We keep getting the same request from stationery shops, wedding people and school labs: a desktop machine that holds an ordinary pen and writes or draws from a computer. I want us to sell a pen plotter as a kit that the buyer builds at home with hand tools, about 400 a year. The parts need to cost us under €130 a set, so no big tooling bill. It has to cover A3, 420 x 297 mm, at 5,000 mm/min, and you shouldn't see steps in the handwriting. People will also want to do an A2 sheet in two halves, lying flat on the desk.

It should take whatever pen they own, 8 to 14 mm thick and up to 30 g. The pen lifts at least 5 mm between strokes, copes with a desk that's 2 mm out of flat, and presses with no more than 1 N or felt tips get ruined. It stands on the desk without clamps or screws and mustn't tip over at full reach. With everything that moves, leads included, it should work within 800 mm of width and 900 mm of depth. Keep the machine under 2.5 kg, and no rigid piece over 600 mm, so it goes as a normal parcel.

Power is a 12 V plug-in adapter, with the machine drawing around 20 W. It takes G-code over USB. Buyers will run it into the ends of its travel, more than once, and nothing may break when they do.

---

**What the sheet and the desk demand**

The pen must cover 420 x 297 mm, and an A2 sheet must slide through so that its second half can be drawn. So there can be no bed and no frame across the front, and whatever spans the paper must leave it free underneath. The forces are small. I expect about 0.7 kg to move. Reaching 83 mm/s within 5 mm takes 0.083² / 0.01 = 0.7 m/s², or 0.5 N, plus rolling drag. The hard loads are a motor stalled against an end stop, and the weight of anything that overhangs.

**One rail and an arm, or a gantry**

A gantry needs two side tracks of about 380 mm and a beam of about 500 mm: three running tracks and 1,260 mm of profile. The other way is a single rail behind the paper, with an arm that rolls through a carriage at right angles and carries the pen at its front. That takes two tracks and 951 mm of profile, and leaves the front open. At €130 a set I take the rail and arm, and accept the overhang.

The base rail is 20 x 40 V-slot lying flat, 520 mm between the feet. The arm is 20 x 20, and its length adds up from the travel: 303.5 between stops, 62.5 of carriage between its two notches, 31.5 at the head and 29.5 at the tail, so 427 mm. The arm itself hardly sags. At full reach about 1.7 N hangs 350 mm ahead of the front rollers, and with I near 7,000 mm⁴ that bends the arm 0.05 mm.

Balance is tighter. Head, slide and a heavy pen are about 0.17 kg at 375 mm, and the bare arm 0.2 kg at 143 mm: (0.17 × 375 + 0.2 × 143) / 2.34 = 39 mm ahead of the rail. Feet just long enough for the rail and motors, 110 mm, would reach 55 mm forward. That is 13 mm past the centre of a machine that would then weigh 2.2 kg, and under 1 N down on the pen would tip it. So the feet are 210 mm long and reach 105 mm forward. That leaves 66 mm, and with the pen 390 mm out it takes 23 × 66 / (390 − 105) = 5.3 N to tip the machine.

**Two fixed motors and one belt**

A motor for the arm could ride on the carriage. That adds 0.22 kg to the moving mass and a four-wire lead that flexes all day. Instead both motors stand in the feet and share one open GT2 belt laid in a cross: X = (A + B) / 2, Y = (A − B) / 2. Only the servo lead then has to travel.

Twenty-tooth pulleys feed 40 mm a turn, so 1/16 stepping gives 80 steps per mm, far finer than a pen line. The motors are NEMA 17, 34 mm long, 0.26 N m with both phases at 1.3 A. I set the drivers to 1 A peak: 0.26 × 1 / (1.3 × √2) = 0.14 N m, and over a 6.37 mm pulley radius that is 22 N each, 44 N for the pair. With 15 N of pretension, a stall in Y puts 15 + 11 = 26 N on the tight side and the slack side still has 4 N. In X the two pulls add up along the belt: one front run takes all 44 N and the other goes slack, so the belt may jump a tooth there, and the zero is lost as with missed steps.

The belt runs level at 68 mm, in the middle plane of the arm. Its ends lie in the arm's side slots, each pinched by a set screw in a slot nut. With the motors 11 mm ahead of the rail's centre line, the runs lie along the axes, except the two front ones, which lean by 1.5 mm. The tail carries two idlers and is pulled back to tension the belt.

**Rollers that are both guide and structure**

Linear guides for both axes would eat the budget. The V-slots are already tracks, so eight acetal V rollers, on two 5 x 10 x 4 bearings each, run straight in them. The arm and all it carries, 0.4 kg with its centre 212 mm ahead of the rail, load the front pair with 3.9 × (212 + 25.5) / 51 = 18 N. One row in each deck stands between eccentric brass spacers with 0.6 mm of throw, which set the preload. The two front arm rollers also turn the belt, so they get a groove.

Three 8 mm plates make the two decks, with 27 mm gaps. Acrylic creeps under a tight nut, so the axle nuts get only 0.3 N m beyond their running torque: about 300 N on 30 mm² of spacer face, 10 MPa.

**A pen that rests by its own weight**

If the servo pressed the pen down, the force would change with every dip in the desk. Here the servo only lifts. The pen clamp rides on a 7 mm miniature guide, and the horn pushes up a 3 mm pin 13.8 mm from its axis. At a working 0.06 N m that is 4.3 N, against a slide of about 50 g plus pen. Lowered, the horn drops 2.5 mm below the pin and the slide rests on the paper. Three steel discs on the thumbscrew add 16 g, so that light pens write too.

**Ends of travel**

There are no switches; the zero is set by hand. So every end is a solid stop. In X the bottom plate meets the leg plates. In Y the tail's tongue and a block under the arm run into notches in the middle plate; the servo is still 1.6 mm clear of that plate when the block lands. The lift pin stops on the edges of the servo's window.

**How 400 sets a year are made**

Moulds don't pay at this volume. The weight discs are laser-cut steel. All the plates are laser-cut acrylic, with holes drilled where axles and screws need them true, and pockets milled only in the leg plates and front plate. Rails and legs are standard 6063 profile, sawn and tapped. Tyres, spacers and sleeve posts are turned. The pen clamp, the one awkward shape, is printed in PETG. Motors, bearings, belt, guide, servo, Uno board and A4988 drivers are bought.

**Wiring**

A shield on the Uno carries both drivers, the 12 V jack, a 2 A fuse and a 5 V converter for the servo. The Uno's own regulator would have to burn off 7 V × 0.8 A = 5.6 W with the servo stalled, so the servo gets its own 1 A converter. The left motor's lead runs through the hollow of the base rail, so nothing lies across the paper. The servo lead follows two braided sleeves that arch from foot to carriage and from carriage to head, each with a 3 mm nylon tube inside.

**Building and servicing it**

The carriage is built on its axle screws, rolled onto the rail and its lower rollers adjusted before the feet go on; the upper ones follow once the arm is in. After the feet come the motors, the arm, the tail and the belt, and last the head and electronics. The slot screws are tightened once the arm is in, with the feet standing on the desk and the arm level. The rollers can be reset later with a thin spanner from the side, and the belt by moving the tail.

**Check against the request**

- A3: met, 433 x 303.5 mm between stops.
- 5,000 mm/min: to be tested. I count on 20 N running against 0.5 N of inertia, but rolling drag is unmeasured.
- No visible steps: met, 0.0125 mm each in a 0.5 mm line.
- A2 in halves: met. The sheet is 420 wide between feet 520 apart, and the lowest screw tips pass 4.5 mm over the desk.
- Pens of 8 to 14 mm, 30 g: met, in a 19 mm bore, with 4.3 N to lift 0.8 N. The tip shifts forward with thicker pens, so zero again after a change.
- Lift: met, 7 mm against 5, with the pen set on the desk's highest spot. Uneven desk: not shown. The float is 2.5 mm against 2, but feet that tilt 0.3 mm over their 190 mm use up the rest over the stroke. That tilt has to be worked out.
- Pen force: not shown. It is about 0.8 N with a 30 g pen, plus the guide's drag where the desk rises. Measure it, and take discs off if it passes 1 N.
- No clamps: met, the pads hold about 15 N against 0.5 N of inertia. No tipping: met. At full reach it stands, by estimate, with 66 mm in hand, and it takes about 5 N down on the pen to tip the machine. A hand that leans on the head there still does. That stays open until the feet grow or you accept a warning.
- Desk space: met, about 700 mm wide with leads and 815 mm deep over the full stroke.
- Mass: not shown. I estimate 2.34 kg, only 0.16 under the limit, so a full set must be weighed. Longest rigid piece: met, 524 mm.
- 12 V: met, at the shield's jack. About 20 W: to be measured; it would be 1.7 A, under the 2 A fuse.
- Running into the ends: to be tested. The stops are plate on plate, and the 44 N of a stall stays within the frame, so it doesn't push the machine along the desk. The motors do lose steps, so zero again afterwards.
- USB: met with the Uno board, which takes G-code once that firmware is loaded. There is no stop button; you pull the plug.
- €130: not costed; that takes a priced parts list for 400 sets. The single rail and arm, rollers in the profile's own slots, laser-cut plates and the absence of moulds all serve it.
- Hand tools: to be tried on the pressed bearings and spring pins. The shield must be supplied soldered.

design.py (build123d, millimetres) builds the pieces and their assembly, and ends with product, the parts list, where each made piece names the folder of its shop programs. Its other words: bodies: what moves as one, the first standing still; joins: how the copies of a body hold; joints: a tree, each at 0 in the pose drawn; stops: copies that meet at the end of a range; couples: gears, screws, belts and cables; followers: pushed along until they touch; cables: drawn only; order: each copy with the way it comes from, and how far; show: about six seconds of the product at work; yearly: how many are made in a year; spec: the ratings, loads, sizes and flows of such a product; drives: what moves each axis; tools: tool points with their payload. Part 1 of 3:

FILE: design.py
"""Cross-belt (CoreXY) pen plotter for A3 paper: two fixed steppers, one belt, a servo pen lift."""
import math

from build123d import *


# ---------------------------------------------------------------- V-slot profile, 20 series
CELL = 20  # grid, and the side of the arm
PROFILE_R = 1.5
SLOT_MOUTH = 9.2  # across the 45 degree flanks, at the face
LEG_MOUTH = 7  # the legs' slots have no V, only a broken edge
SLOT_OPEN = 6.3
SLOT_LIP = 1.8
SLOT_WIDE = 11
SLOT_DEEP = 6.1
WEB = 1.5
SLOT_R = 0.4
CORE_D = 4.2  # tapping size for M5
CORE_THREAD = 15
SPAN = 520  # between the leg plates
RAIL_SEAT = 2  # each end of the rail lies so deep in a pocket of its leg plate
RAIL_L = SPAN + 2 * RAIL_SEAT
RAIL_Z = 33
ARM_L = 427
LEG_L = 50
PAD_T = 2  # rubber under each leg: the machine stays put up to about 15 N
LEG_TOP = PAD_T + LEG_L

# ---------------------------------------------------------------- sheets and holes
THICK = 8
THIN = 6
EDGE_R = 1
CLEAR = {2: 2.4, 3: 3.4, 4: 4.5, 5: 5.5}
PITCH = {2: 0.4, 2.5: 0.45, 3: 0.5, 4: 0.7, 5: 0.8}

# ---------------------------------------------------------------- rollers and idlers
TYRE_D = 15.2
TYRE_W = 8.8
TYRE_FLAT = 6
TYRE_SEAT = 9.92  # press fit on the bearings
TYRE_RIB_D = 8.5  # keeps the shim between the bearings within reach of the axle's tip
BELT_GROOVE = (12.6, 6.4)  # root and width, in the two tyres that the belt wraps: its cords run on 13.4, the flanks roll on a mean of 13.3
BELT_RIM_D = 14.2
LEAD_IN = 0.3
ROLLER_BEARING = (5, 10, 4)  # MR105ZZ: bore, outside, width
SHIM = (5.1, 8, 1)  # bore, outside, thickness
PRELOAD = 0.04  # the eccentrics press each tyre so far into its groove, well over the 16 N with which the overhung arm wedges it out
ROLLER_OFF = TYRE_D / 2 + TYRE_FLAT / 2 - SLOT_MOUTH / 2 - PRELOAD  # axle from the profile's face
SPACER_AF = 8
SPACER_L = 8
AXLE_HOLE = 5.1  # in plates and spacers
SPACER_CHAMFER = 0.6
AXLE_L = 50
ECCENTRIC_HEX = (10, 3.5)  # across flats and height: a thin spanner reaches it from the side
THROW = 0.6  # of its bore; with so little, the roller's load cannot turn it back
SPIGOT = (7.45, 3)
SPIGOT_HOLE = 7.5
THROW_MARK = (1.5, 0.2)  # a dimple in the flat that the bore lies toward
IDLER_BEARING = (4, 13, 5)  # F624ZZ, two to an idler
IDLER_FLANGE = (15, 1)
SLEEVE_D = 8  # round spacers of the idlers
SLEEVE_BORE = 4.2
DECK_GAP = 2 * (SPACER_L + ROLLER_BEARING[2]) + 3 * SHIM[2]  # between two carriage plates
IDLER_SPACER_L = DECK_GAP / 2 - IDLER_BEARING[2]
TAIL_PLAY = 0.6  # of the tail's fork on the arm: 0.2 is left with the narrowest bearings on the highest profile
TAIL_SPACER_L = (CELL + TAIL_PLAY) / 2 - IDLER_BEARING[2]

# ---------------------------------------------------------------- belt and pulleys, GT2
BELT_PITCH = 2
BELT_W = 6
BELT_BACK = 0.38  # outside the cords
BELT_LAND = 0.25  # inside the cords
BELT_TOOTH = 0.75
BELT_T = BELT_BACK + BELT_LAND + BELT_TOOTH
BELT_L = 2004  # 1002 teeth, cut from the roll
BELT_CLAMP_AT = 11  # behind the arm's front end, a set screw in a slot nut pinches each end on the floor of its slot
BELT_END = (5, 10)  # where an end begins, and its teeth from there to just past the riser
RISER = (2, 18)  # a spring pin across each side slot lifts the belt from the floor to the roller's level, so that the run keeps its length
RISER_AT = (7.1, 22)  # from the arm's middle, and behind its front end
RISER_HOLE = 18.5
RISE = 35  # degrees
PULLEY_TEETH = 20  # ten are in mesh, and bear 26 N against the motor's 22
PULLEY_R = PULLEY_TEETH * BELT_PITCH / (2 * math.pi)
PULLEY_D = 16
PULLEY_HUB = 7
PULLEY_FLANGE = 1
PULLEY_FACE = 7
PULLEY_L = PULLEY_HUB + 2 * PULLEY_FLANGE + PULLEY_FACE

# ---------------------------------------------------------------- carriage
CARRIAGE_X = -118
ARM_Z = RAIL_Z + DECK_GAP + THICK
BOTTOM_Z = RAIL_Z - DECK_GAP / 2 - THICK
MIDDLE_Z = RAIL_Z + DECK_GAP / 2
TOP_Z = ARM_Z + DECK_GAP / 2
LOWER_X = 35
LOWER_Y = CELL + ROLLER_OFF
UPPER_X = CELL / 2 + ROLLER_OFF
UPPER_Y = 25.5
DECK_FRONT = 33
DECK_R = 6
BOTTOM_W = 87  # its ends are the stops of X, ahead of the rollers
MIDDLE_W = 82
MIDDLE_BACK = 44
FRONT_NOTCH = (16, 11.5)  # wide and deep, under the arm: the stop runs into it
REAR_NOTCH = (20, 3)  # for the tail's tongue
ARM_STOP = (14, 12)  # wide and long, under the arm
ARM_STOP_AT = 25.5  # behind the arm's front end: it lands while the servo is still 1.6 clear
TOP_FRONT = 32
TOP_WAIST = 22.5
TOP_WINDOW = 28
LOBE_R = 7.5
TOP_POSTS = [(22, 16), (0, 35)]  # for the arch from the foot, and for the arch to the head
POST_D = 7  # inside the sleeve
POST_LOBE = 5
POST_H = 18
POST_THREAD = 3  # for a screw from under the plate
POST_SOCKET = (3.1, 7)  # takes the arch's stiffener, as does the tab of the lift plate

# ---------------------------------------------------------------- tail
TAIL_Y = 167
TAIL_X = 20
TAIL_Z = ARM_Z - TAIL_PLAY / 2  # its top plate lies on the arm
# The belt is drawn tight at its ends and pinched. Then the tail is pulled back until it has about 15 N, and screwed down: it can go 4 back and 1.5 forward
TAIL_SCREWS = (-3, -17)  # along the arm, from the idlers
TAIL_BACK = 4
TAIL_FRONT = -24.5
TAIL_TONGUE = 18
TAIL_BLEND = 6

# the belt's runs lie along the axes, and that places the idlers; only the two front runs lean, by 1.5, which costs the pen less than 0.02
FRONT_WRAP_R = BELT_GROOVE[0] / 2 + BELT_BACK
IDLER_WRAP_R = IDLER_BEARING[1] / 2 + BELT_BACK
TAIL_WRAP_R = IDLER_BEARING[1] / 2 + BELT_LAND + BELT_TOOTH
MOTOR_Y = -11
IDLER_Y = MOTOR_Y + PULLEY_R + IDLER_WRAP_R
IDLER_X = TAIL_X + TAIL_WRAP_R + IDLER_WRAP_R

# ---------------------------------------------------------------- feet
FOOT_W = 210  # half of it reaches forward: with the arm right out, it takes 5 N down on the pen to tip the machine
FOOT_L = THIN + 2 * CELL
FOOT_TOP = LEG_TOP + THIN
LEG_Y = (FOOT_W - CELL) / 2
LEG_X = SPAN / 2 + THIN + CELL
LEG_SCREW_Z = (10, 42)
RAIL_POCKET = (2 * CELL + 0.4, CELL + 0.2, PROFILE_R + 0.1)  # wide, high, corner: the rail lies on its lower wall, which keeps the arm level
MOTOR_IN = 34  # from the leg plate's inner face
MOTOR_X = SPAN / 2 + MOTOR_IN
MOTOR_TAB = 42
MOTOR_BORE = 22.5  # NEMA 17 face: pilot 22, four M3 on a 31 square
TRAP_Y = 31  # M4 screws from the motor plate into nuts in the leg plate
TRAP_DROP = 3.5
TRAP_NUT = (7.3, 3.5)
TRAP_DEEP = 12
FOOT_POST = (38, 16)
WIRE_SLOT = (14, 6)  # a lead with its plug is drawn through here and along the hollow of the rail

# stepper, NEMA 17
MOTOR_SIDE = 42.3
MOTOR_L = 34
MOTOR_CAPS = (8, 9)
MOTOR_CORNER = 4.5
MOTOR_HOLES = 31
MOTOR_THREAD = 4.5
MOTOR_PILOT = (22, 2)
SHAFT_D = 5
SHAFT_L = 20
SHAFT_FLAT = 0.5
MOTOR_PLUG_Z = -29
MOTOR_COILS = ((1, 4), (3, 6))  # ways of its six-way JST PH socket between which each coil lies
PH_STEP = 2

# ---------------------------------------------------------------- head: u across, v up from the arm's centre, w ahead of its end
ARM_FRONT = -255
FRONT_W = 60
FRONT_TOP = 24
FRONT_BOTTOM = -32
FRONT_R = 3
SPARE_HOLE = (25.5, 2)  # across, diameter
FRONT_SINK = (10, 4)  # counterbore for a pan head M5
HEAD_SCREW = (21.5, 2)
SADDLE = [(14, 26), (24, 10), (27.5, 9), (27.5, -4)]
SADDLE_PLAY = 0.5
LIFT = [(3, 46), (3, 33), (14.5, 33), (15, 24), (26.5, 4), (26.5, -2), (15, -11)]
LIFT_R = 2

# miniature guide MGN7H: M2 at 15 pitch in the rail, four M2 on 12 x 13 in the block
GUIDE_L = 70
GUIDE_TOP = 27
GUIDE_RAIL = (7, 4.8)
GUIDE_HOLES = [GUIDE_TOP - 5 - 15 * k for k in range(5)]
GUIDE_SINK = (4.2, 2.3)
GUIDE_STOP = (4.5, 5.5, 2.2)  # shank, cap and its height: a rubber plug in the lowest hole keeps the block on the rail while the clamp is off
GUIDE_H = 8
GUIDE_GAP = 1.5
GUIDE_W0 = THICK + THIN
BLOCK_W = 17
BLOCK_STEEL = 21.8
BLOCK_CAP = 3
BLOCK_SEAL = 1.5
BLOCK_GROOVE = (0.3, 4.8)  # size, and height over the rail's seat, along both sides
BLOCK_HOLES = (12, 13)
BLOCK_THREAD = 2.5
BLOCK_V = -10.5

# micro servo
SERVO_CASE = (22.8, 12.2)
SERVO_EARS = (32.3, 2.5)
SERVO_HOLES = 27.8
SERVO_UP = 6.8
SERVO_DOWN = 15.9
SERVO_BOSS = (11.6, 4)
SERVO_SPLINE = (4.8, 3)
SERVO_OFF = 5.3  # output from the middle of the case
SERVO_PLAY = 0.5
SERVO_AT = (-2, -18)  # middle of the case
SERVO_EAR_HOLE = 2.2  # slit open on the servo
HORN_L = 18
HORN_W = 4
HORN_T = 1.5
HORN_HUB = 7.2
HORN_SCREW = (4, 0.6, 4)  # head, its height, length; it lies behind the guide rail

# pen clamp: x across, y toward the arm, z up, from the middle of the block's face
CLAMP_W = 27
CLAMP_H = 32
CLAMP_BACK = 14
RING_AT = 16.5
RING_D = 27
RING_BORE = 19
RING_H = 8  # it lies between the two rows of screws, which go straight in
NOSE_W = 16
NOSE_L = 35.5
NUT_AT = 29.5
NUT_SLOT = (10.2, 4.2, 4.2)  # wide, long, and deep under the screw's axis
CLAMP_WALL = 6  # under the screw heads
CLAMP_SINK = 4.4
KEEL = (6, 2)  # wide and high, under the nose: the nut stands on it
SHOULDER = (1, 0.1)  # height and play: it lies along the block's side and sets the pen upright
PEN_AT = 11
PIN = (3, 26)  # lift pin, hardened: it is also the stop of the slide
PIN_AT = (-10.5, -21)
PIN_IN = 10
PIN_HOLE_D = 3.1  # the pin is glued in
PIN_NOTCH = (5, 1)  # wide and deep, in the lower edge of the servo's window
DISC = (24, 3, 1.5)  # outside, thread, thickness
DISCS = 3
DISC_GAP = 2  # to the thumbscrew's collar
THUMB_L = 30
PEN_D = 10
PEN_L = 160
CAP_D = 11.5
CAP_Z = 94
CAP_SEAM = 4.5  # under its top

# ---------------------------------------------------------------- controller: u down from the socket edge, v across, w off the board
CONTROL_PLATE = (56, 69)
CONTROL_AT = (277, 37.5)  # its middle, x and z
CONTROL_R = 3
CONTROL_SCREW_Z = (22, 42)
STANDOFF = (5, 10, 5)  # across flats, length, stud
MAIN_AT = (303.5, 73)  # x and z of the main board's corner
PCB_T = 1.6
MAIN = (68.6, 53.3)  # outline, holes and headers of the Uno R3
MAIN_HOLES = [(13.97, 2.54), (15.24, 50.8), (66.04, 7.62), (66.04, 35.56)]
STEP = 2.54
HEADERS = [(27.94, 2.54, 8), (50.8, 2.54, 6), (18.8, 50.8, 10), (45.72, 50.8, 8)]  # first pin, pins
SOCKET_H = 8.5
PIN_BASE = 2.5
PIN_D = 0.8
PIN_HOLE = 1
SHIELD_U = 16
SHIELD_R = 2
SHIELD_W = PCB_T + SOCKET_H + PIN_BASE
DRIVERS = [(41, 26), (58.5, 26)]
DRIVER_ROWS = 12.7
XH_STEP = 2.5
XH_H = 7
XH_OFF = 0.5  # its pins stand off the middle of the housing
XH_TOP = 9.5  # with its plug
PLUG_GRIP = 0.04
MOTOR_SOCKETS = [(46, 8.5), (60, 8.5)]
SERVO_SOCKET = (34.8, 10)
JACK_AT = (SHIELD_U + 13.7, 12)  # its rear pin
JACK_TABS = (0, -6)  # its two flat pins, from there
JACK_TAB = (2.4, 0.8)  # wide and thick
JACK_SLOT = (3, 1.2)
FUSE = (8.5, 8, 5.08)  # diameter, height, and between its pins
FUSE_AT = (24, 24)
CONVERTER = (11.6, 8.5, 10.4)
CONVERTER_OFF = 2.25  # its middle from its row of pins
CONVERTER_AT = (24, 36)

# ---------------------------------------------------------------- cables
SLEEVE = {"Foot arch": 7, "Head arch": 9}
STIFFENER = 3  # PA12 tube 3 x 2 inside each sleeve, pushed into a socket at both ends
POST_CUFF = (POST_D + 0.5, 16)  # across and long: the sleeve's end, pulled down over a post and tied there with the servo lead
TAB_CUFF = (9, 11)  # the same over the tab of the lift plate
WIRE = 1.2
EXTENSION_L = 28  # the pair of plugs between the servo's own lead and its extension
TIE_W = 2
TIE_T = 0.8

# ---------------------------------------------------------------- fasteners
PAN_HEAD = {3: (5.6, 2.4), 4: (8, 3.1), 5: (9.5, 3.7)}  # ISO 7045
COLLAR_HEAD = {3: (7.5, 2.4, 0.7), 4: (10, 3.1, 1), 5: (11.5, 3.8, 1.3)}  # DIN 967
CAP_HEAD = {2: (3.8, 1.5), 2.5: (4.5, 2)}  # ISO 4762: diameter, key
NUT = {3: (5.5, 2.4), 4: (7, 3.2), 5: (8, 3.8)}
LOCK_NUT_H = 5  # DIN 985
WASHER = (5.3, 10, 1)  # ISO 7089 M5, under the axles' lock nuts
SLOT_NUT = (8, 9.8, 2.8, 5.8, 1)  # length, width, body, rib's width and height

UP = (Align.CENTER, Align.CENTER, Align.MIN)
DOWN = (Align.CENTER, Align.CENTER, Align.MAX)
SIDES = (-1, 1)


def mirrored(half):
    """A whole outline from its right half."""
    return [*half, *[(-x, y) for x, y in reversed(half)]]


def corners_at(sketch, points):
    return [v for v in sketch.vertices() if any(math.dist((v.X, v.Y), p) < 0.01 for p in points)]


def blind_hole(d, depth):
    """Down from z = 0, with the drill's point."""
    with BuildPart() as hole:
        Cylinder(d / 2, depth, align=DOWN)
        with Locations((0, 0, -depth)):
            Cone(0, d / 2, 0.3 * d, align=DOWN)
    return hole.part


# ================================================================ profiles
def slot_sketch(mouth):
    """One slot, opening toward +y, about the middle of its cell."""
    face, floor = CELL / 2, CELL / 2 - SLOT_DEEP
    slant = WEB / math.sqrt(2)
    half = [(mouth / 2 + 1, face + 1), (SLOT_OPEN / 2, face - (mouth - SLOT_OPEN) / 2), (SLOT_OPEN / 2, face - SLOT_LIP),
            (SLOT_WIDE / 2, face - SLOT_LIP), (SLOT_WIDE / 2, SLOT_WIDE / 2 + slant), (floor - slant, floor)]
    with BuildSketch() as slot:
        Polygon(*reversed(mirrored(half)), align=None)
        fillet(corners_at(slot, mirrored(half[3:])), SLOT_R)
    return slot.sketch


def profile_sketch(cells, mouth):
    """The section of a 20 x 20 or 20 x 40 profile, long side along x."""
    slot = slot_sketch(mouth)
    middles = [(k - (cells - 1) / 2) * CELL for k in range(cells)]
    with BuildSketch() as section:
        RectangleRounded(cells * CELL, CELL, PROFILE_R)
        with Locations(*[Location((x, 0), a) for x in middles for a in (0, 180)], Location((middles[0], 0), 90), Location((middles[-1], 0), -90)):
            add(slot, mode=Mode.SUBTRACT)
        with Locations(*[(x, 0) for x in middles]):
            Circle(CORE_D / 2, mode=Mode.SUBTRACT)
        if cells == 2:  # the hollow between the two cores
            slant, core = WEB / math.sqrt(2), CELL / 2 - SLOT_DEEP
            neck = (CELL - SLOT_WIDE) / 2 - WEB
            side = [(neck, CELL / 2 - SLOT_LIP), (neck, CELL / 2 - neck - slant), (SLOT_DEEP, core - slant)]
            with BuildSketch(mode=Mode.PRIVATE) as hollow:
                Polygon(*reversed(mirrored(side + [(x, -y) for x, y in reversed(side)])), align=None)
                fillet(hollow.vertices(), SLOT_R)
            add(hollow.sketch, mode=Mode.SUBTRACT)
    return section.sketch


def tapped_cores(cells, length, ends):
    """Start and direction of each M5 thread in a profile that stands on z = 0; ends: -1 the lower, 1 the upper."""
    return [(((k - (cells - 1) / 2) * CELL, 0, length * (end > 0)), (0, 0, -end)) for end in ends for k in range(cells)]


def profile(mouth, cells, length, ends):
    section = profile_sketch(cells, mouth)
    with BuildPart() as bar:
        extrude(section, amount=length)
        with Locations(*[Plane(start, z_dir=way) for start, way in tapped_cores(cells, length, ends)]):
            Cylinder(5 / 2, CORE_THREAD, align=UP, mode=Mode.SUBTRACT)
    return bar.part


BASE_RAIL = (2, RAIL_L, (-1, 1))  # cells, length, tapped ends
ARM_RAIL = (1, ARM_L, (-1,))
LEG = (2, LEG_L, (1,))
RISER_HOLES = [(s * RISER_AT[0], CELL / 2, RISER_AT[1]) for s in SIDES]  # in the arm's underside


def make_base_rail():
    return profile(SLOT_MOUTH, *BASE_RAIL)


def make_arm_rail():
    bar, hole = profile(SLOT_MOUTH, *ARM_RAIL), blind_hole(RISER[0], RISER_HOLE)
    with BuildPart() as arm:
        add(bar)
        with Locations(*[Plane(mouth, z_dir=(0, 1, 0)) for mouth in RISER_HOLES]):
            add(hole, mode=Mode.SUBTRACT)
    return arm.part


def make_leg():
    return profile(LEG_MOUTH, *LEG)


# ================================================================ feet
LEG_TOP_SCREWS = [(THIN + CELL / 2 + k * CELL, s * LEG_Y) for s in SIDES for k in (0, 1)]
MOTOR_SCREWS = [(MOTOR_IN + a * MOTOR_HOLES / 2, MOTOR_Y + b * MOTOR_HOLES / 2) for a in SIDES for b in SIDES]
TRAP_SCREWS = [(THIN / 2, s * TRAP_Y) for s in SIDES]
LEG_SIDE_SCREWS = [(s * LEG_Y, z) for s in SIDES for z in LEG_SCREW_Z]
RAIL_SCREWS = [(s * CELL / 2, RAIL_Z) for s in SIDES]  # into the rail's cores
POCKET_Z = RAIL_Z + (RAIL_POCKET[1] - CELL) / 2


def make_motor_plate():
    """Right foot as it lies; turned over, it serves the left."""
    with BuildPart() as plate:
        with BuildSketch() as outline:
            Rectangle(FOOT_L, FOOT_W, align=(Align.MIN, Align.CENTER))
            with Locations((MOTOR_IN, MOTOR_Y)):
                Rectangle(MOTOR_TAB, MOTOR_TAB)
            fillet(outline.vertices(), EDGE_R)
            with Locations((MOTOR_IN, MOTOR_Y)):
                Circle(MOTOR_BORE / 2, mode=Mode.SUBTRACT)
            for size, places in ((3, MOTOR_SCREWS), (5, LEG_TOP_SCREWS)):
                with Locations(*places):
                    Circle(CLEAR[size] / 2, mode=Mode.SUBTRACT)
            with Locations(*[(0, y) for x, y in TRAP_SCREWS]):  # open to the edge, so that no thin web is left
                SlotCenterToCenter(THIN, CLEAR[4], mode=Mode.SUBTRACT)
        extrude(amount=THIN)
        with Locations((*FOOT_POST, THIN)):
            Hole(CLEAR[POST_THREAD] / 2)  # for the sleeve post, and unused on the left
    return plate.part


def make_leg_plate():
    """Its y is the height over the desk; the top face looks toward the rail."""
    with BuildPart() as plate:
        with BuildSketch() as outline:
            with Locations((0, PAD_T)):
                Rectangle(FOOT_W, LEG_L, align=(Align.CENTER, Align.MIN))
            fillet(outline.vertices(), EDGE_R)
            with Locations(*LEG_SIDE_SCREWS, *RAIL_SCREWS):
                Circle(CLEAR[5] / 2, mode=Mode.SUBTRACT)
            with Locations((0, RAIL_Z)):
                SlotOverall(*WIRE_SLOT, rotation=90, mode=Mode.SUBTRACT)
            with Locations(*[(s * TRAP_Y, LEG_TOP) for s in SIDES]):
                Rectangle(CLEAR[4], TRAP_DEEP, align=(Align.CENTER, Align.MAX), mode=Mode.SUBTRACT)
                with Locations((0, -TRAP_DROP)):
                    Rectangle(*TRAP_NUT, align=(Align.CENTER, Align.MAX), mode=Mode.SUBTRACT)
        extrude(amount=THIN)
        with BuildSketch(Plane.XY.offset(THIN)):
            with Locations((0, POCKET_Z)):
                RectangleRounded(*RAIL_POCKET)
        extrude(amount=-RAIL_SEAT, mode=Mode.SUBTRACT)
        rim = plate.faces().sort_by(Axis.Z)[-1].inner_wires().sort_by(SortBy.LENGTH)[-1]
        chamfer(rim.edges(), LEAD_IN)
    return plate.part


# ================================================================ carriage
LOWER_AXLES = [(a * LOWER_X, b * LOWER_Y) for b in SIDES for a in SIDES]
UPPER_AXLES = [(a * UPPER_X, b * UPPER_Y) for b in SIDES for a in SIDES]
IDLER_AXLES = [(s * IDLER_X, IDLER_Y) for s in SIDES]


AXLES = dict(enumerate(LOWER_AXLES + UPPER_AXLES, 1))
LOWER, UPPER = (1, 2, 3, 4), (5, 6, 7, 8)
BELT_ROLLERS = (5, 6)
# The lower deck's rear rollers and the upper deck's right ones stand between two eccentrics each, drawn in the middle of their range.
# Once the rail or arm is in, both are turned alike until the roller can just be slipped with a finger. Roller: where its throw points, in degrees from +y
THROWS = {3: 90, 4: -90, 6: 180, 8: 0}
FIXED = [n for n in AXLES if n not in THROWS]


def seat(n):
    """Where the spacers of a roller stand in the carriage; the plain hexagons turn a flat to the rail or arm, the eccentric ones a corner."""
    return Location(AXLES[n], THROWS[n]) * Pos(0, -THROW) if n in THROWS else Location(AXLES[n], 90 * (n in UPPER))


def axle_holes(rollers):
    """Diameter and place of each hole."""
    return [(SPIGOT_HOLE if n in THROWS else AXLE_HOLE, tuple(seat(n).position)[:2]) for n in rollers]


BOTTOM_HOLES = axle_holes(LOWER)
MIDDLE_HOLES = [*axle_holes(AXLES), *[(CLEAR[4], at) for at in IDLER_AXLES]]
TOP_HOLES = [*axle_holes(UPPER), *[(CLEAR[4], at) for at in IDLER_AXLES], *[(CLEAR[POST_THREAD], at) for at in TOP_POSTS]]


def deck_plate(outline, holes):
    with BuildPart() as plate:
        extrude(outline, amount=THICK)
        for d, (x, y) in holes:
            with Locations((x, y, THICK)):
                Hole(d / 2)
    return plate.part


def make_bottom_plate():
    with BuildSketch() as outline:
        RectangleRounded(BOTTOM_W, 2 * DECK_FRONT, DECK_R)
    return deck_plate(outline.sketch, BOTTOM_HOLES)


def make_middle_plate():
    with BuildSketch() as outline:
        with Locations((0, -DECK_FRONT)):
            RectangleRounded(MIDDLE_W, DECK_FRONT + MIDDLE_BACK, DECK_R, align=(Align.CENTER, Align.MIN))
        for edge, (wide, deep) in ((-DECK_FRONT, FRONT_NOTCH), (MIDDLE_BACK, REAR_NOTCH)):
            with Locations((0, edge)):
                RectangleRounded(wide, 2 * deep, EDGE_R, mode=Mode.SUBTRACT)
    return deck_plate(outline.sketch, MIDDLE_HOLES)


TOP_OUTLINE = [(TOP_WAIST, TOP_POSTS[1][1] + 1), (TOP_WAIST, IDLER_Y + 9), (IDLER_X + 13, IDLER_Y + 9), (TOP_WAIST - 3, -TOP_FRONT)]


def make_top_plate():
    with BuildSketch() as outline:
        Polygon(*reversed(mirrored(TOP_OUTLINE)), align=None)
        fillet(corners_at(outline, mirrored([TOP_OUTLINE[k] for k in (0, 2, 3)])), DECK_R)
        with Locations(*TOP_POSTS):
            Circle(POST_LOBE)
        fillet(corners_at(outline, [(-TOP_WAIST, IDLER_Y + 9)]), EDGE_R)
        with Locations((0, IDLER_Y)):
            Circle(TOP_WINDOW / 2, mode=Mode.SUBTRACT)
    return deck_plate(outline.sketch, TOP_HOLES)


def make_arm_stop():
    """Screwed into the arm's bottom slot, it takes the motors' 45 N off the servo."""
    with BuildSketch() as outline:
        RectangleRounded(*ARM_STOP, EDGE_R)
    return deck_plate(outline.sketch, [(CLEAR[5], (0, 0))])


TYRE_SIDE_D = TYRE_D - (TYRE_W - TYRE_FLAT)


def v_tyre(tread):
    """tread: its upper half, from the flank inward."""
    half = [(TYRE_RIB_D / 2, SHIM[2] / 2), (TYRE_SEAT / 2, SHIM[2] / 2), (TYRE_SEAT / 2, TYRE_W / 2 - LEAD_IN), (TYRE_SEAT / 2 + LEAD_IN, TYRE_W / 2),
            (TYRE_SIDE_D / 2, TYRE_W / 2), *tread]
    with BuildPart() as tyre:
        with BuildSketch(Plane.XZ):
            Polygon(*half, *[(r, -z) for r, z in reversed(half)], align=None)
        revolve(axis=Axis.Z)
    return tyre.part


def make_roller_tyre():
    return v_tyre([(TYRE_D / 2, TYRE_FLAT / 2)])


def make_belt_tyre():
    """The same flanks, and a groove that guides the belt at the radius on which they roll."""
    root, wide = BELT_GROOVE
    return v_tyre([(BELT_RIM_D / 2, (TYRE_FLAT + TYRE_D - BELT_RIM_D) / 2), (BELT_RIM_D / 2, wide / 2), (root / 2, wide / 2)])


def hexagon(across, height, bevel):
    """A length of hexagon bar with its corners turned off at both ends."""
    corner = across / math.sqrt(3)
    with BuildPart() as bar:
        with BuildSketch(Plane.XZ):
            Polygon((0, 0), (corner - bevel, 0), (corner + 0.2, bevel + 0.2), (corner + 0.2, height - bevel - 0.2), (corner - bevel, height), (0, height), align=None)
        revolve(axis=Axis.Z)
        with BuildSketch():
            RegularPolygon(corner, 6)
        extrude(amount=height, mode=Mode.INTERSECT)
    return bar.part


def make_roller_spacer():
    blank = hexagon(SPACER_AF, SPACER_L, SPACER_CHAMFER)
    with BuildPart() as spacer:
        add(blank)
        Cylinder(AXLE_HOLE / 2, SPACER_L, align=UP, mode=Mode.SUBTRACT)
    return spacer.part


def make_eccentric_spacer():
    """Its nose stands on the roller's shim and its spigot turns in the plate; the bore lies toward +y."""
    across, high = ECCENTRIC_HEX
    collar, mark = hexagon(across, high, SPACER_CHAMFER), blind_hole(*THROW_MARK)
    with BuildPart() as spacer:
        Cylinder(SPACER_AF / 2, SPACER_L - high, align=UP)
        with Locations((0, 0, SPACER_L - high)):
            add(collar)
        with Locations((0, 0, SPACER_L)):
            Cylinder(SPIGOT[0] / 2, SPIGOT[1], align=UP)
        chamfer(spacer.edges().group_by(Axis.Z)[-1], LEAD_IN)
        with Locations((0, THROW, SPACER_L + SPIGOT[1])):
            Hole(AXLE_HOLE / 2)
        with Locations(Plane((0, across / 2, SPACER_L - high / 2), z_dir=(0, 1, 0))):
            add(mark, mode=Mode.SUBTRACT)
    return spacer.part


def round_spacer(length):
    with BuildPart() as spacer:
        Cylinder(SLEEVE_D / 2, length, align=UP)
        chamfer(spacer.edges().filter_by(GeomType.CIRCLE), LEAD_IN)
        Cylinder(SLEEVE_BORE / 2, length, align=UP, mode=Mode.SUBTRACT)
    return spacer.part


def make_idler_spacer():
    return round_spacer(IDLER_SPACER_L)


def make_tail_spacer():
    return round_spacer(TAIL_SPACER_L)


def make_sleeve_post():
    wide, deep = POST_SOCKET
    with BuildPart() as post:
        Cylinder(POST_D / 2, POST_H, align=UP)
        chamfer(post.edges().filter_by(GeomType.CIRCLE), LEAD_IN)
        with Locations((0, 0, POST_H)):
            Hole(wide / 2, deep)
        with Locations((0, 0, POST_H - deep)):
            CounterSinkHole(POST_THREAD / 2, wide / 2, counter_sink_angle=118)
    return post.part


# ================================================================ tail
TAIL_AXLES = [(s * TAIL_X, 0) for s in SIDES]


def tail_plate(thickness, screws):
    with BuildPart() as plate:
        with BuildSketch() as outline:
            with Locations((0, TAIL_BACK)):
                Rectangle(2 * TAIL_X, TAIL_BACK + LOBE_R, align=(Align.CENTER, Align.MAX))
                Rectangle(TAIL_TONGUE, TAIL_BACK - TAIL_FRONT, align=(Align.CENTER, Align.MAX))
            with Locations(*TAIL_AXLES):
                Circle(LOBE_R)
            hollow = TAIL_X - math.sqrt(LOBE_R**2 - TAIL_BACK**2)
            fillet(corners_at(outline, mirrored([(TAIL_TONGUE / 2, -LOBE_R), (TAIL_TONGUE / 2, TAIL_FRONT)])), TAIL_BLEND)
            fillet(corners_at(outline, mirrored([(hollow, TAIL_BACK)])), 2 * TAIL_BLEND)
            with Locations(*TAIL_AXLES):
                Circle(CLEAR[4] / 2, mode=Mode.SUBTRACT)
            for y in screws:
                with Locations((0, y)):
                    Circle(CLEAR[5] / 2, mode=Mode.SUBTRACT)
        extrude(amount=thickness)
    return plate.part


def make_tail_top_plate():
    return tail_plate(THICK, TAIL_SCREWS)


def make_tail_bottom_plate():
    return tail_plate(THIN, ())


# ================================================================ head
HEAD_SCREWS = [(s * HEAD_SCREW[0], HEAD_SCREW[1]) for s in SIDES]
SERVO_SCREWS = [(SERVO_AT[0] + s * SERVO_HOLES / 2, SERVO_AT[1]) for s in SIDES]
SERVO_WINDOW = tuple(side + SERVO_PLAY for side in SERVO_CASE)
SPARE_HOLES = [(s * SPARE_HOLE[0], SERVO_AT[1]) for s in SIDES]
GUIDE_SCREWS = [(0, v) for v in GUIDE_HOLES[:3]]


def make_front_plate():
    with BuildPart() as plate:
        with BuildSketch():
            with Locations((0, FRONT_BOTTOM)):
                RectangleRounded(FRONT_W, FRONT_TOP - FRONT_BOTTOM, FRONT_R, align=(Align.CENTER, Align.MIN))
            with Locations(SERVO_AT):
                RectangleRounded(*SERVO_WINDOW, SERVO_PLAY, mode=Mode.SUBTRACT)
            with Locations((PIN_AT[0], SERVO_AT[1] - SERVO_WINDOW[1] / 2)):
                RectangleRounded(PIN_NOTCH[0], 2 * PIN_NOTCH[1], SERVO_PLAY, mode=Mode.SUBTRACT)
        extrude(amount=THICK)
        for d, places in ((CLEAR[3], HEAD_SCREWS), (2, SERVO_SCREWS), (SPARE_HOLE[1], SPARE_HOLES)):
            with Locations(*[(u, v, THICK) for u, v in places]):
                Hole(d / 2)
        with Locations((0, 0, THICK)):
            CounterBoreHole(CLEAR[5] / 2, FRONT_SINK[0] / 2, FRONT_SINK[1])
    return plate.part


def make_saddle():
    """Sits astride the arm, screwed to its top slot, and keeps the head from turning on its centre screw."""
    with BuildPart() as saddle:
        with BuildSketch() as outline:
            Polygon(*reversed(mirrored(SADDLE)), align=None)
            fillet(outline.vertices(), LIFT_R)
            with Locations((0, CELL / 2)):
                Rectangle(CELL + SADDLE_PLAY, CELL, align=(Align.CENTER, Align.MAX), mode=Mode.SUBTRACT)
        extrude(amount=THICK)
        with Locations(*[(u, v, THICK) for u, v in HEAD_SCREWS]):
            Hole(CLEAR[3] / 2)
        with Locations(Plane((0, SADDLE[0][1], THICK / 2), z_dir=(0, 1, 0))):
            Hole(CLEAR[3] / 2)
    return saddle.part


TAB_SOCKET = (0, LIFT[0][1], THIN / 2)


def make_lift_plate():
    socket = blind_hole(*POST_SOCKET)
    with BuildPart() as plate:
        with BuildSketch() as outline:
            Polygon(*reversed(mirrored(LIFT)), align=None)
            fillet(outline.vertices(), LIFT_R)
        extrude(amount=THIN)
        for d, places in ((CLEAR[3], HEAD_SCREWS), (2, GUIDE_SCREWS)):
            with Locations(*[(u, v, THIN) for u, v in places]):
                Hole(d / 2)
        with Locations(Plane(TAB_SOCKET, z_dir=(0, 1, 0))):
            add(socket, mode=Mode.SUBTRACT)
    return plate.part


def make_pen_clamp():
    vee = PEN_AT - PEN_D / math.sqrt(2)  # the pen lies in a 90 degree groove
    pin_hole = blind_hole(PIN_HOLE_D, PIN_IN)
    with BuildPart() as clamp:
        Box(CLAMP_W, CLAMP_BACK, CLAMP_H, align=(Align.CENTER, Align.MAX, Align.CENTER))
        with Locations((CLAMP_W / 2, 0, 0)):
            Box((CLAMP_W - BLOCK_W) / 2 - SHOULDER[1], SHOULDER[0], CLAMP_H, align=(Align.MAX, Align.MIN, Align.CENTER))
        with BuildSketch() as outline:
            with Locations((0, -RING_AT)):
                Circle(RING_D / 2)
                Rectangle(NOSE_W, NOSE_L - RING_AT, align=(Align.CENTER, Align.MAX))
            fillet(corners_at(outline, mirrored([(NOSE_W / 2, -RING_AT - math.sqrt(RING_D**2 - NOSE_W**2) / 2)])), 4)
        extrude(amount=RING_H / 2, both=True)
        with Locations((0, -RING_AT, -RING_H / 2)):
            Box(KEEL[0], NOSE_L - RING_AT, KEEL[1], align=(Align.CENTER, Align.MAX, Align.MAX))
        with BuildSketch():
            with Locations((0, -RING_AT)):
                Circle(RING_BORE / 2)
            Polygon((0, -vee), (-RING_BORE / 2, -vee - RING_BORE / 2), (0, -RING_AT), (RING_BORE / 2, -vee - RING_BORE / 2), align=None)
        extrude(amount=CLAMP_H / 2, both=True, mode=Mode.SUBTRACT)
        with Locations((0, -NUT_AT, -NUT_SLOT[2])):
            Box(*NUT_SLOT[:2], CLAMP_H, align=UP, mode=Mode.SUBTRACT)
        with Locations(Plane.XZ.offset(NOSE_L)):
            Hole(CLEAR[3] / 2, NOSE_L - RING_AT)
        with Locations(Plane.XZ.offset(CLAMP_WALL)):
            with GridLocations(*BLOCK_HOLES, 2, 2):
                Hole(CLEAR[2] / 2, CLAMP_WALL)
                Cylinder(CLAMP_SINK / 2, RING_AT - CLAMP_WALL, align=UP, mode=Mode.SUBTRACT)
        with Locations(Plane((PIN_AT[0], 0, PIN_AT[1] - BLOCK_V), z_dir=(0, 1, 0))):
            add(pin_hole, mode=Mode.SUBTRACT)
    return clamp.part


def make_weight_disc():
    with BuildPart() as disc:
        with BuildSketch():
            Circle(DISC[0] / 2)
        extrude(amount=DISC[2])
        with Locations((0, 0, DISC[2])):
            Hole(DISC[1] / 2)  # M3: the discs lock each other on the thumbscrew
    return disc.part


# ================================================================ controller
STANDOFF_HOLES = [(MAIN_AT[0] - v - CONTROL_AT[0], MAIN_AT[1] - u - CONTROL_AT[1]) for u, v in MAIN_HOLES]
CONTROL_SCREWS = [(LEG_X + s * CELL / 2 - CONTROL_AT[0], z - CONTROL_AT[1]) for s, z in zip(SIDES, CONTROL_SCREW_Z)]
HEADER_PINS = [(u + k * STEP, v) for u, v, pins in HEADERS for k in range(pins)]
DRIVER_PINS = [(s * DRIVER_ROWS / 2, (k - 3.5) * STEP) for s in SIDES for k in range(8)]


def in_row(pins, step):
    return [(k - (pins - 1) / 2) * step for k in range(pins)]


def make_controller_plate():
    with BuildPart() as plate:
        with BuildSketch():
            RectangleRounded(*CONTROL_PLATE, CONTROL_R)
            with Locations(*CONTROL_SCREWS):
                Circle(CLEAR[5] / 2, mode=Mode.SUBTRACT)
        extrude(amount=THIN)
        with Locations(*[(x, y, THIN) for x, y in STANDOFF_HOLES]):
            Hole(2.5 / 2)
    return plate.part


def make_driver_shield():
    with BuildPart() as board:
        with BuildSketch():
            with Locations((SHIELD_U, 0)):
                RectangleRounded(MAIN[0] - SHIELD_U, MAIN[1], SHIELD_R, align=Align.MIN)
            with Locations(*HEADER_PINS, *[(u + x, v + y) for u, v in DRIVERS for x, y in DRIVER_PINS],
                           *[(u + x, v) for u, v in MOTOR_SOCKETS for x in in_row(4, XH_STEP)], *[(SERVO_SOCKET[0], SERVO_SOCKET[1] + y) for y in in_row(3, XH_STEP)],
                           *[(FUSE_AT[0] + x, FUSE_AT[1]) for x in in_row(2, FUSE[2])], *[(CONVERTER_AT[0] + x, CONVERTER_AT[1]) for x in in_row(3, STEP)]):
                Circle(PIN_HOLE / 2, mode=Mode.SUBTRACT)
            with Locations(*[(JACK_AT[0] + x, JACK_AT[1]) for x in JACK_TABS]):
                SlotOverall(*JACK_SLOT, rotation=90, mode=Mode.SUBTRACT)
        extrude(amount=PCB_T)
    return board.part


# ================================================================ bought: fasteners
def cross_recess(d, top):
    with BuildPart() as recess:
        with BuildSketch(Plane.XZ, Plane.YZ):
            Polygon((-0.55 * d, top + 0.1), (-0.12 * d, top - 0.5 * d), (0.12 * d, top - 0.5 * d), (0.55 * d, top + 0.1), align=None)
        extrude(amount=0.1 * d, both=True)
    return recess.part


def pan_screw(d, length, collar=False):
    wide, high, rim = COLLAR_HEAD[d] if collar else (*PAN_HEAD[d], 0.4 * PAN_HEAD[d][1])
    dome = 0.4 * wide if collar else wide / 2
    recess = cross_recess(d, high)
    with BuildPart() as screw:
        with BuildSketch(Plane.XZ):
            with BuildLine():
                Polyline((0.5 * dome, high), (0, high), (0, -length), (0.38 * d, -length), (d / 2, 0.12 * d - length), (d / 2, 0), (wide / 2, 0), (wide / 2, rim), *[(dome, rim)] * collar)
                RadiusArc((0.5 * dome, high), (dome, rim), 0.7 * dome)
            make_face()
        revolve(axis=Axis.Z)
        add(recess, mode=Mode.SUBTRACT)
    return screw.part


def socket_screw(outline, key, deep, top):
    with BuildPart() as screw:
        with BuildSketch(Plane.XZ):
            Polygon(*outline, align=None)
        revolve(axis=Axis.Z)
        with BuildSketch(Plane.XY.offset(top)):
            RegularPolygon(key / 2, 6, major_radius=False)
        extrude(amount=-deep, mode=Mode.SUBTRACT)
    return screw.part


def shank(d, length):
    return [(0, -length), (0.38 * d, -length), (d / 2, 0.12 * d - length)]


def cap_screw(d, length):
    wide, key = CAP_HEAD[d]
    return socket_screw([*shank(d, length), (d / 2, 0), (wide / 2, 0), (wide / 2, d), (0, d)], key, 0.55 * d, d)


def set_screw(d, length):
    return socket_screw([*shank(d, length), (d / 2, 0), (0, 0)], d / 2, 0.4 * d, 0)


def nut(d, locking=False):
    across, high = NUT[d]
    blank = hexagon(across, high, 0.07 * across)
    with BuildPart() as body:
        add(blank)
        if locking:
            with Locations((0, 0, high)):
                Cone(0.47 * across, 0.42 * across, LOCK_NUT_H - high, align=UP)
        Cylinder(d / 2, 2 * LOCK_NUT_H, align=UP, mode=Mode.SUBTRACT)
    return body.part


def slot_nut(d):
    """Its shoulders lie on z = 0, under the slot's lips; the slot runs along x."""
    long, wide, body, rib_w, rib_h = SLOT_NUT
    with BuildPart() as block:
        with BuildSketch(Plane.YZ):
            Polygon(*reversed(mirrored([(rib_w / 2, rib_h), (rib_w / 2, 0), (wide / 2, 0), (wide / 2, 1 - body), (wide / 2 - 1, -body)])), align=None)
        extrude(amount=long / 2, both=True)
        Cylinder(d / 2, 4 * body, mode=Mode.SUBTRACT)
    return block.part


def ring(bore, outside, thickness):
    with BuildPart() as washer:
        Cylinder(outside / 2, thickness, align=UP)
        Cylinder(bore / 2, thickness, align=UP, mode=Mode.SUBTRACT)
    return washer.part


def make_thumbscrew():
    """DIN 464 M3: head 12 x 2.5 on a collar 6 x 5."""
    with BuildPart() as screw:
        with BuildSketch(Plane.XZ):
            Polygon(*shank(3, THUMB_L), (1.5, 0), (3, 0), (3, 5), (5.7, 5), (6, 5.3), (6, 7.2), (5.7, 7.5), (0, 7.5), align=None)
        revolve(axis=Axis.Z)
        with BuildSketch(Plane.XY.offset(5)):
            with PolarLocations(6, 36):
                Rectangle(0.4, 0.4, rotation=45)
        extrude(amount=2.5, mode=Mode.SUBTRACT)
    return screw.part


def make_standoff():
    across, long, stud = STANDOFF
    blank = hexagon(across, long, 0.3)
    with BuildPart() as standoff:
        add(blank)
        Cylinder(2.5 / 2, stud, align=DOWN)
        with Locations((0, 0, long)):
            Hole(2.5 / 2, stud + 1)
    return standoff.part


def make_riser_pin():
    """ISO 8752, as it sits in its hole: down from z = 0, its slot toward -y."""
    d, long = RISER
    with BuildPart() as pin:
        Cylinder(d / 2, long, align=DOWN)
        chamfer(pin.edges().filter_by(GeomType.CIRCLE), 0.45, 0.2)
        Cylinder(d / 2 - 0.4, long, align=DOWN, mode=Mode.SUBTRACT)
        with Locations((0, -d / 2, 0)):
            Box(0.24, d, long, align=DOWN, mode=Mode.SUBTRACT)
    return pin.part


def make_foot_pad():
    with BuildPart() as pad:
        with BuildSketch():
            RectangleRounded(2 * CELL, CELL, PROFILE_R)
        extrude(amount=PAD_T)
    return pad.part


def cable_tie(wide, lead=None):
    """Drawn shut about z, with its head toward +x. lead: so many degrees from the head, it also takes in the servo lead."""
    with BuildPart() as tie:
        with BuildSketch():
            if lead:
                with Locations(Rot(0, 0, lead) * Pos(WIRE / 2, 0)):
                    SlotCenterToCenter(WIRE, wide + 2 * TIE_T)
                    SlotCenterToCenter(WIRE, wide, mode=Mode.SUBTRACT)
            else:
                Circle(wide / 2 + TIE_T)
                Circle(wide / 2, mode=Mode.SUBTRACT)
        extrude(amount=TIE_W / 2, both=True)
        with Locations((wide / 2 + TIE_T / 2, 0, 0)):
            Box(2.8, 3.5, TIE_W + 0.8, align=(Align.MIN, Align.CENTER, Align.CENTER))
    return tie.part


# ================================================================ bought: bearings and drive
def inner_ring(bore, outside, width):
    with BuildPart() as race:
        Cylinder((bore + 0.3 * (outside - bore)) / 2, width, align=UP)
        Cylinder(bore / 2, width, align=UP, mode=Mode.SUBTRACT)
    return race.part


def outer_ring(bore, outside, width, flange=None):
    """With its balls and shields, which lie a little behind the faces."""
    with BuildPart() as race:
        Cylinder(outside / 2, width, align=UP)
        if flange:
            Cylinder(flange[0] / 2, flange[1], align=UP)
        Cylinder((bore + 0.3 * (outside - bore)) / 2 + 0.03, width, align=UP, mode=Mode.SUBTRACT)
        with Locations((0, 0, 0), (0, 0, width)):
            Cylinder((outside - 0.25 * (outside - bore)) / 2, 0.6, mode=Mode.SUBTRACT)
    return race.part


def motor_block(top, tall):
    with BuildPart() as block:
        with Locations((0, 0, top)):
            Box(MOTOR_SIDE, MOTOR_SIDE, tall, align=DOWN)
        chamfer(block.edges().filter_by(Axis.Z), MOTOR_CORNER)
    return block.part


def make_motor_caps():
    front, rear = motor_block(0, MOTOR_CAPS[0]), motor_block(MOTOR_CAPS[1] - MOTOR_L, MOTOR_CAPS[1])
    with BuildPart() as caps:
        add([front, rear])
        Cylinder(MOTOR_PILOT[0] / 2, MOTOR_PILOT[1], align=UP)
        with Locations((0, 0, MOTOR_PILOT[1])):
            Hole(SHAFT_D / 2 + 0.03, MOTOR_L + MOTOR_PILOT[1] - 1)
        with GridLocations(MOTOR_HOLES, MOTOR_HOLES, 2, 2):
            Hole(3 / 2, MOTOR_THREAD)
            with Locations((0, 0, -MOTOR_L)):
                Cylinder(2.8, 1.2, align=UP, mode=Mode.SUBTRACT)
    return caps.part


ROTOR_D = 22
STACK_L = MOTOR_L - sum(MOTOR_CAPS)


def make_motor_stator():
    stack = motor_block(-MOTOR_CAPS[0], STACK_L)
    with BuildPart() as stator:
        add(stack)
        Cylinder(ROTOR_D / 2 + 0.2, MOTOR_L, align=DOWN, mode=Mode.SUBTRACT)
    return stator.part


def make_motor_rotor():
    with BuildPart() as rotor:
        with Locations((0, 0, SHAFT_L)):
            Cylinder(SHAFT_D / 2, SHAFT_L + MOTOR_L - 1.5, align=DOWN)
        chamfer(rotor.edges().group_by(Axis.Z)[-1], LEAD_IN)
        with Locations((0, 0, -MOTOR_CAPS[0] - 0.2)):
            Cylinder(ROTOR_D / 2, STACK_L - 0.4, align=DOWN)
        with Locations((SHAFT_D - SHAFT_FLAT, 0, SHAFT_L)):
            Box(SHAFT_D, SHAFT_D, 15, align=DOWN, mode=Mode.SUBTRACT)
    return rotor.part


def make_motor_socket():
    """JST PH, six ways, on the rear cap."""
    with BuildPart() as socket:
        with Locations((MOTOR_SIDE / 2, 0, MOTOR_PLUG_Z)):
            Box(5, 16, 6.5, align=(Align.MIN, Align.CENTER, Align.CENTER))
            with Locations((0.8, 0, 0)):
                Box(5, 13.8, 4.5, align=(Align.MIN, Align.CENTER, Align.CENTER), mode=Mode.SUBTRACT)
    return socket.part


def make_motor_plug():
    with BuildPart() as plug:
        with Locations((MOTOR_SIDE / 2 + 0.8, 0, MOTOR_PLUG_Z)):
            Box(6, 13.8 + PLUG_GRIP, 4.5 + PLUG_GRIP, align=(Align.MIN, Align.CENTER, Align.CENTER))
            with Locations((5, 0, 0)):
                Box(1.2, 15.5, 5.5, align=(Align.MIN, Align.CENTER, Align.CENTER))
    return plug.part


def make_pulley():
    tips = PULLEY_R - BELT_LAND
    with BuildPart() as pulley:
        Cylinder(PULLEY_D / 2, PULLEY_HUB + PULLEY_FLANGE, align=UP)
        with BuildSketch(Plane.XY.offset(PULLEY_HUB + PULLEY_FLANGE)):
            Circle(tips)
            with PolarLocations(tips, PULLEY_TEETH):
                SlotOverall(2 * BELT_TOOTH + 0.1, 1.3, mode=Mode.SUBTRACT)
        extrude(amount=PULLEY_FACE)
        with Locations((0, 0, PULLEY_L)):
            Cylinder(PULLEY_D / 2, PULLEY_FLANGE, align=DOWN)
        Cylinder(SHAFT_D / 2, PULLEY_L, align=UP, mode=Mode.SUBTRACT)
        with Locations(*[Plane((0, 0, PULLEY_HUB / 2), z_dir=way) for way in ((1, 0, 0), (0, 1, 0))]):
            Cylinder(3 / 2, PULLEY_D, align=UP, mode=Mode.SUBTRACT)
    return pulley.part


# ================================================================ bought: pen lift
def make_guide_rail():
    """Along v, on w = 0."""
    wide, high = GUIDE_RAIL
    with BuildPart() as rail:
        with BuildSketch(Plane.XZ.offset(-GUIDE_TOP)):
            Rectangle(wide, high, align=(Align.CENTER, Align.MIN))
            with Locations(*[(s * wide / 2, high - 1.6) for s in SIDES]):
                Circle(0.7, mode=Mode.SUBTRACT)
        extrude(amount=GUIDE_L)
        with Locations(*[(0, v, high) for v in GUIDE_HOLES]):
            CounterBoreHole(CLEAR[2] / 2, GUIDE_SINK[0] / 2, GUIDE_SINK[1])
    return rail.part


def make_guide_stop():
    """Its cap lies on z = 0."""
    shank_d, cap, high = GUIDE_STOP
    with BuildPart() as plug:
        Cylinder(cap / 2, high, align=UP)
        Cylinder(shank_d / 2, GUIDE_SINK[1] - LEAD_IN, align=DOWN)
        rims = plug.edges().filter_by(GeomType.CIRCLE).sort_by(Axis.Z)
        chamfer([rims[0], rims[-1]], LEAD_IN)
    return plug.part

def block_slices(start, long, inset, balls=False):
    """The block's section, from start to start + long on both sides of its middle."""
    wide, high = GUIDE_RAIL
    with BuildPart() as slices:
        with BuildSketch(Plane.XZ.offset(start), Plane.XZ.offset(-start - long)):
            with Locations((0, GUIDE_GAP)):
                RectangleRounded(BLOCK_W - 2 * inset, GUIDE_H - GUIDE_GAP - inset, 0.3 + 2 * inset, align=(Align.CENTER, Align.MIN))
            Rectangle(wide + 0.1, high + 0.05, align=(Align.CENTER, Align.MIN), mode=Mode.SUBTRACT)
            if balls:
                with Locations(*[(s * wide / 2, high - 1.6) for s in SIDES]):
                    Circle(0.67)
        extrude(amount=long)
    return slices.part


def make_guide_block():
    steel = block_slices(0, BLOCK_STEEL / 2, 0, balls=True)
    with BuildPart() as block:
        add(steel)
        with Locations((0, 0, GUIDE_H)):
            with GridLocations(*BLOCK_HOLES, 2, 2):
                Hole(2 / 2, BLOCK_THREAD)
        with Locations(*[(s * BLOCK_W / 2, 0, BLOCK_GROOVE[1]) for s in SIDES]):
            Box(2 * BLOCK_GROOVE[0], BLOCK_STEEL, BLOCK_GROOVE[0], mode=Mode.SUBTRACT)
    return block.part


def make_block_caps():
    return block_slices(BLOCK_STEEL / 2, BLOCK_CAP, 0.1)


def make_block_seals():
    lips = block_slices(BLOCK_STEEL / 2 + BLOCK_CAP, BLOCK_SEAL, 0.2)
    with BuildPart() as seals:
        add(lips)
        for s in SIDES:  # two screws and an oil hole in each
            with Locations(Plane((0, s * (BLOCK_STEEL / 2 + BLOCK_CAP + BLOCK_SEAL), GUIDE_H - 1.7), x_dir=(1, 0, 0), z_dir=(0, s, 0))):
                Hole(0.5, 1)
                with GridLocations(9, 0, 2, 1):
                    Hole(1, 0.6)
    return seals.part


def make_servo_case():
    """The ears' underside on z = 0, the output on the z axis, the lead at +x."""
    top = SERVO_UP + SERVO_BOSS[1]
    with BuildPart() as case:
        with BuildSketch(Plane.XY.offset(-SERVO_DOWN)):
            with Locations((-SERVO_OFF, 0)):
                RectangleRounded(*SERVO_CASE, 0.6)
        extrude(amount=SERVO_DOWN + SERVO_UP)
        with BuildSketch():
            with Locations((-SERVO_OFF, 0)):
                RectangleRounded(SERVO_EARS[0], SERVO_CASE[1], 1)
                with GridLocations(SERVO_HOLES, 0, 2, 1):
                    Circle(SERVO_EAR_HOLE / 2, mode=Mode.SUBTRACT)
        extrude(amount=SERVO_EARS[1])
        with BuildSketch(Plane.XY.offset(SERVO_UP)):
            Circle(SERVO_BOSS[0] / 2)
            with Locations((-6.6, 0)):
                Circle(2.8)
        extrude(amount=SERVO_BOSS[1])
        with Locations((0, 0, top)):
            Hole(SERVO_SPLINE[0] / 2 + 0.03, 6)
    return case.part


SPLINE_TOP = SERVO_UP + SERVO_BOSS[1] + SERVO_SPLINE[1]
HORN_WEB = 0.6


def make_servo_output():
    with BuildPart() as output:
        with Locations((0, 0, SPLINE_TOP)):
            Cylinder(SERVO_SPLINE[0] / 2, SERVO_SPLINE[1] + 6, align=DOWN)
            with PolarLocations(SERVO_SPLINE[0] / 2, 21):
                Box(0.4, 0.3, SERVO_SPLINE[1] - 0.4, align=DOWN, mode=Mode.SUBTRACT)
            Hole(2 / 2, 5)
    return output.part


def make_servo_horn():
    """Its arm points to -x."""
    with BuildPart() as horn:
        with Locations((0, 0, SPLINE_TOP + HORN_WEB)):
            Cylinder(HORN_HUB / 2, SERVO_SPLINE[1], align=DOWN)
        with BuildSketch(Plane.XY.offset(SPLINE_TOP + HORN_WEB)):
            with Locations((HORN_W / 4 - HORN_L / 2, 0)):
                SlotCenterToCenter(HORN_L - HORN_W / 2, HORN_W)
            with Locations(*[(-r, 0) for r in (8, 10.5, 13, 15.5)]):
                Circle(0.5, mode=Mode.SUBTRACT)
        extrude(amount=-HORN_T)
        with Locations((0, 0, SPLINE_TOP)):
            Cylinder(SERVO_SPLINE[0] / 2, SERVO_SPLINE[1], align=DOWN, mode=Mode.SUBTRACT)
            Cylinder(CLEAR[2] / 2, 2 * HORN_WEB, align=UP, mode=Mode.SUBTRACT)
    return horn.part


def make_horn_screw():
    wide, high, length = HORN_SCREW
    recess = cross_recess(2, high)
    with BuildPart() as screw:
        with BuildSketch(Plane.XZ):
            Polygon(*shank(2, length), (1, 0), (wide / 2, 0), (wide / 2, high), (0, high), align=None)
        revolve(axis=Axis.Z)
        add(recess, mode=Mode.SUBTRACT)
    return screw.part


def make_lift_pin():
    with BuildPart() as pin:
        Cylinder(PIN[0] / 2, PIN[1], align=UP)
        chamfer(pin.edges().filter_by(GeomType.CIRCLE), LEAD_IN)
    return pin.part


def make_pen_barrel():
    with BuildPart() as pen:
        with BuildSketch(Plane.XZ):
            Polygon((0, 0), (0.4, 0.2), (1, 4), (4.6, 15), (4.6, 38), (PEN_D / 2, 39), (PEN_D / 2, CAP_Z + 30), (0, CAP_Z + 30), align=None)
            with Locations(*[(4.6, z) for z in (20, 25, 30)]):
                Circle(0.4, mode=Mode.SUBTRACT)
        revolve(axis=Axis.Z)
    return pen.part


def make_pen_cap():
    with BuildPart() as cap:
        with Locations((0, 0, CAP_Z)):
            Cylinder(CAP_D / 2, PEN_L - CAP_Z, align=UP)
        fillet(cap.edges().group_by(Axis.Z)[-1], 3.5)
        with Locations((0, 0, CAP_Z)):
            Cylinder(PEN_D / 2, 30, align=UP, mode=Mode.SUBTRACT)
        with Locations((0, 0, PEN_L - CAP_SEAM)):
            Torus(CAP_D / 2, 0.25, mode=Mode.SUBTRACT)
    return cap.part


def make_pen_clip():
    root, top, tip = CAP_D / 2, PEN_L - 4, CAP_Z + 18
    with BuildPart() as clip:
        with BuildSketch(Plane.YZ):
            with BuildLine():
                Polyline((root + 2.2, top - 3), (root, top - 3), (root, top), (root + 3, top))
                ThreePointArc((root + 3, top), (root + 4, (top + tip) / 2), (root + 1.6, tip))
                Polyline((root + 1.6, tip), (root, tip), (root, tip + 3), (root + 1.2, tip + 5))
                ThreePointArc((root + 1.2, tip + 5), (root + 3.1, (top + tip) / 2), (root + 2.2, top - 3))
            make_face()
        extrude(amount=1.8, both=True)
    return clip.part


# ================================================================ bought: electronics
MAIN_CORNER = (Align.MIN, Align.CENTER, Align.MIN)
USB_V, MAIN_JACK_V = 38.1, 7.6


def make_main_board():
    with BuildPart() as board:
        with BuildSketch():
            RectangleRounded(*MAIN, 1, align=Align.MIN)
            with Locations(*MAIN_HOLES):
                Circle(3.2 / 2, mode=Mode.SUBTRACT)
        extrude(amount=PCB_T)
    return board.part


def socket_strip(pins):
    """A row of 2.54 mm sockets along x, about its middle."""
    with BuildPart() as strip:
        Box(pins * STEP, 2.5, SOCKET_H, align=UP)
        with Locations(*[(x, 0, SOCKET_H) for x in in_row(pins, STEP)]):
            Hole((PIN_D - PLUG_GRIP) / 2, 6.5)
    return strip.part


def barrel_jack():
    """5.5 x 2.1 socket, its mouth at x = 0 and open toward -x."""
    with BuildPart() as jack:
        Box(3.5, 9, 11, align=MAIN_CORNER)
        Box(14.2, 8.6, 6.5, align=MAIN_CORNER)
        with Locations(Plane.YZ.shift_origin((0, 0, 6.5))):
            Cylinder(4.2, 14.2, align=UP)
            Cylinder(3.15, 10, align=UP, mode=Mode.SUBTRACT)
            with Locations((0, 0, 2)):
                Cylinder(1, 8, align=UP)
    return jack.part


def make_main_board_parts():
    """Header sockets, power jack, controller chip, regulator and capacitors."""
    strips = [Pos(u + (pins - 1) * STEP / 2, v, PCB_T) * socket_strip(pins) for u, v, pins in HEADERS]
    jack = Pos(-6, MAIN_JACK_V + 2, PCB_T) * barrel_jack()
    with BuildPart() as parts:
        add([*strips, jack])
        for at, size in (((46, 17), (35, 7.5, 5)), ((21, 34), (5, 5, 1)), ((8, 19), (6.5, 3.5, 1.6))):
            with Locations((*at, PCB_T)):
                Box(*size, align=UP)
        with Locations((18, 9.5, PCB_T), (25, 9.5, PCB_T)):
            Cylinder(3.15, 5.8, align=UP)
    return parts.part


def make_main_board_metal():
    """USB type B socket, crystal, and the solder joints on the back."""
    with BuildPart() as metal:
        with Locations((-6.2, USB_V, PCB_T)):
            Box(16.2, 12, 10.8, align=MAIN_CORNER)
            with Locations((0, 0, 1.5)):
                Box(8, 8.5, 7.8, align=MAIN_CORNER, mode=Mode.SUBTRACT)
            with Locations((1, 0, 3.8)):
                Box(7, 5.6, 3.2, align=MAIN_CORNER)
        with BuildSketch(Plane.XY.offset(PCB_T)):
            with Locations((19, 26)):
                SlotOverall(11, 4.5)
        extrude(amount=3.5)
        joints = [*HEADER_PINS, *[(u, USB_V + v) for u in (6.5, 8.5) for v in (-1.25, 1.25)], (3.8, USB_V - 6), (3.8, USB_V + 6), (2, MAIN_JACK_V + 2), (7.5, MAIN_JACK_V + 2), (4.7, 4.7),
                  *[(63.6 + u, 28 + v) for u in (0, STEP) for v in (-STEP, 0, STEP)]]
        with Locations(*[p for p in joints if min(math.dist(p, hole) for hole in MAIN_HOLES) > 3.8]):
            Cone(0.3, 0.85, 1.2, align=DOWN)
    return metal.part
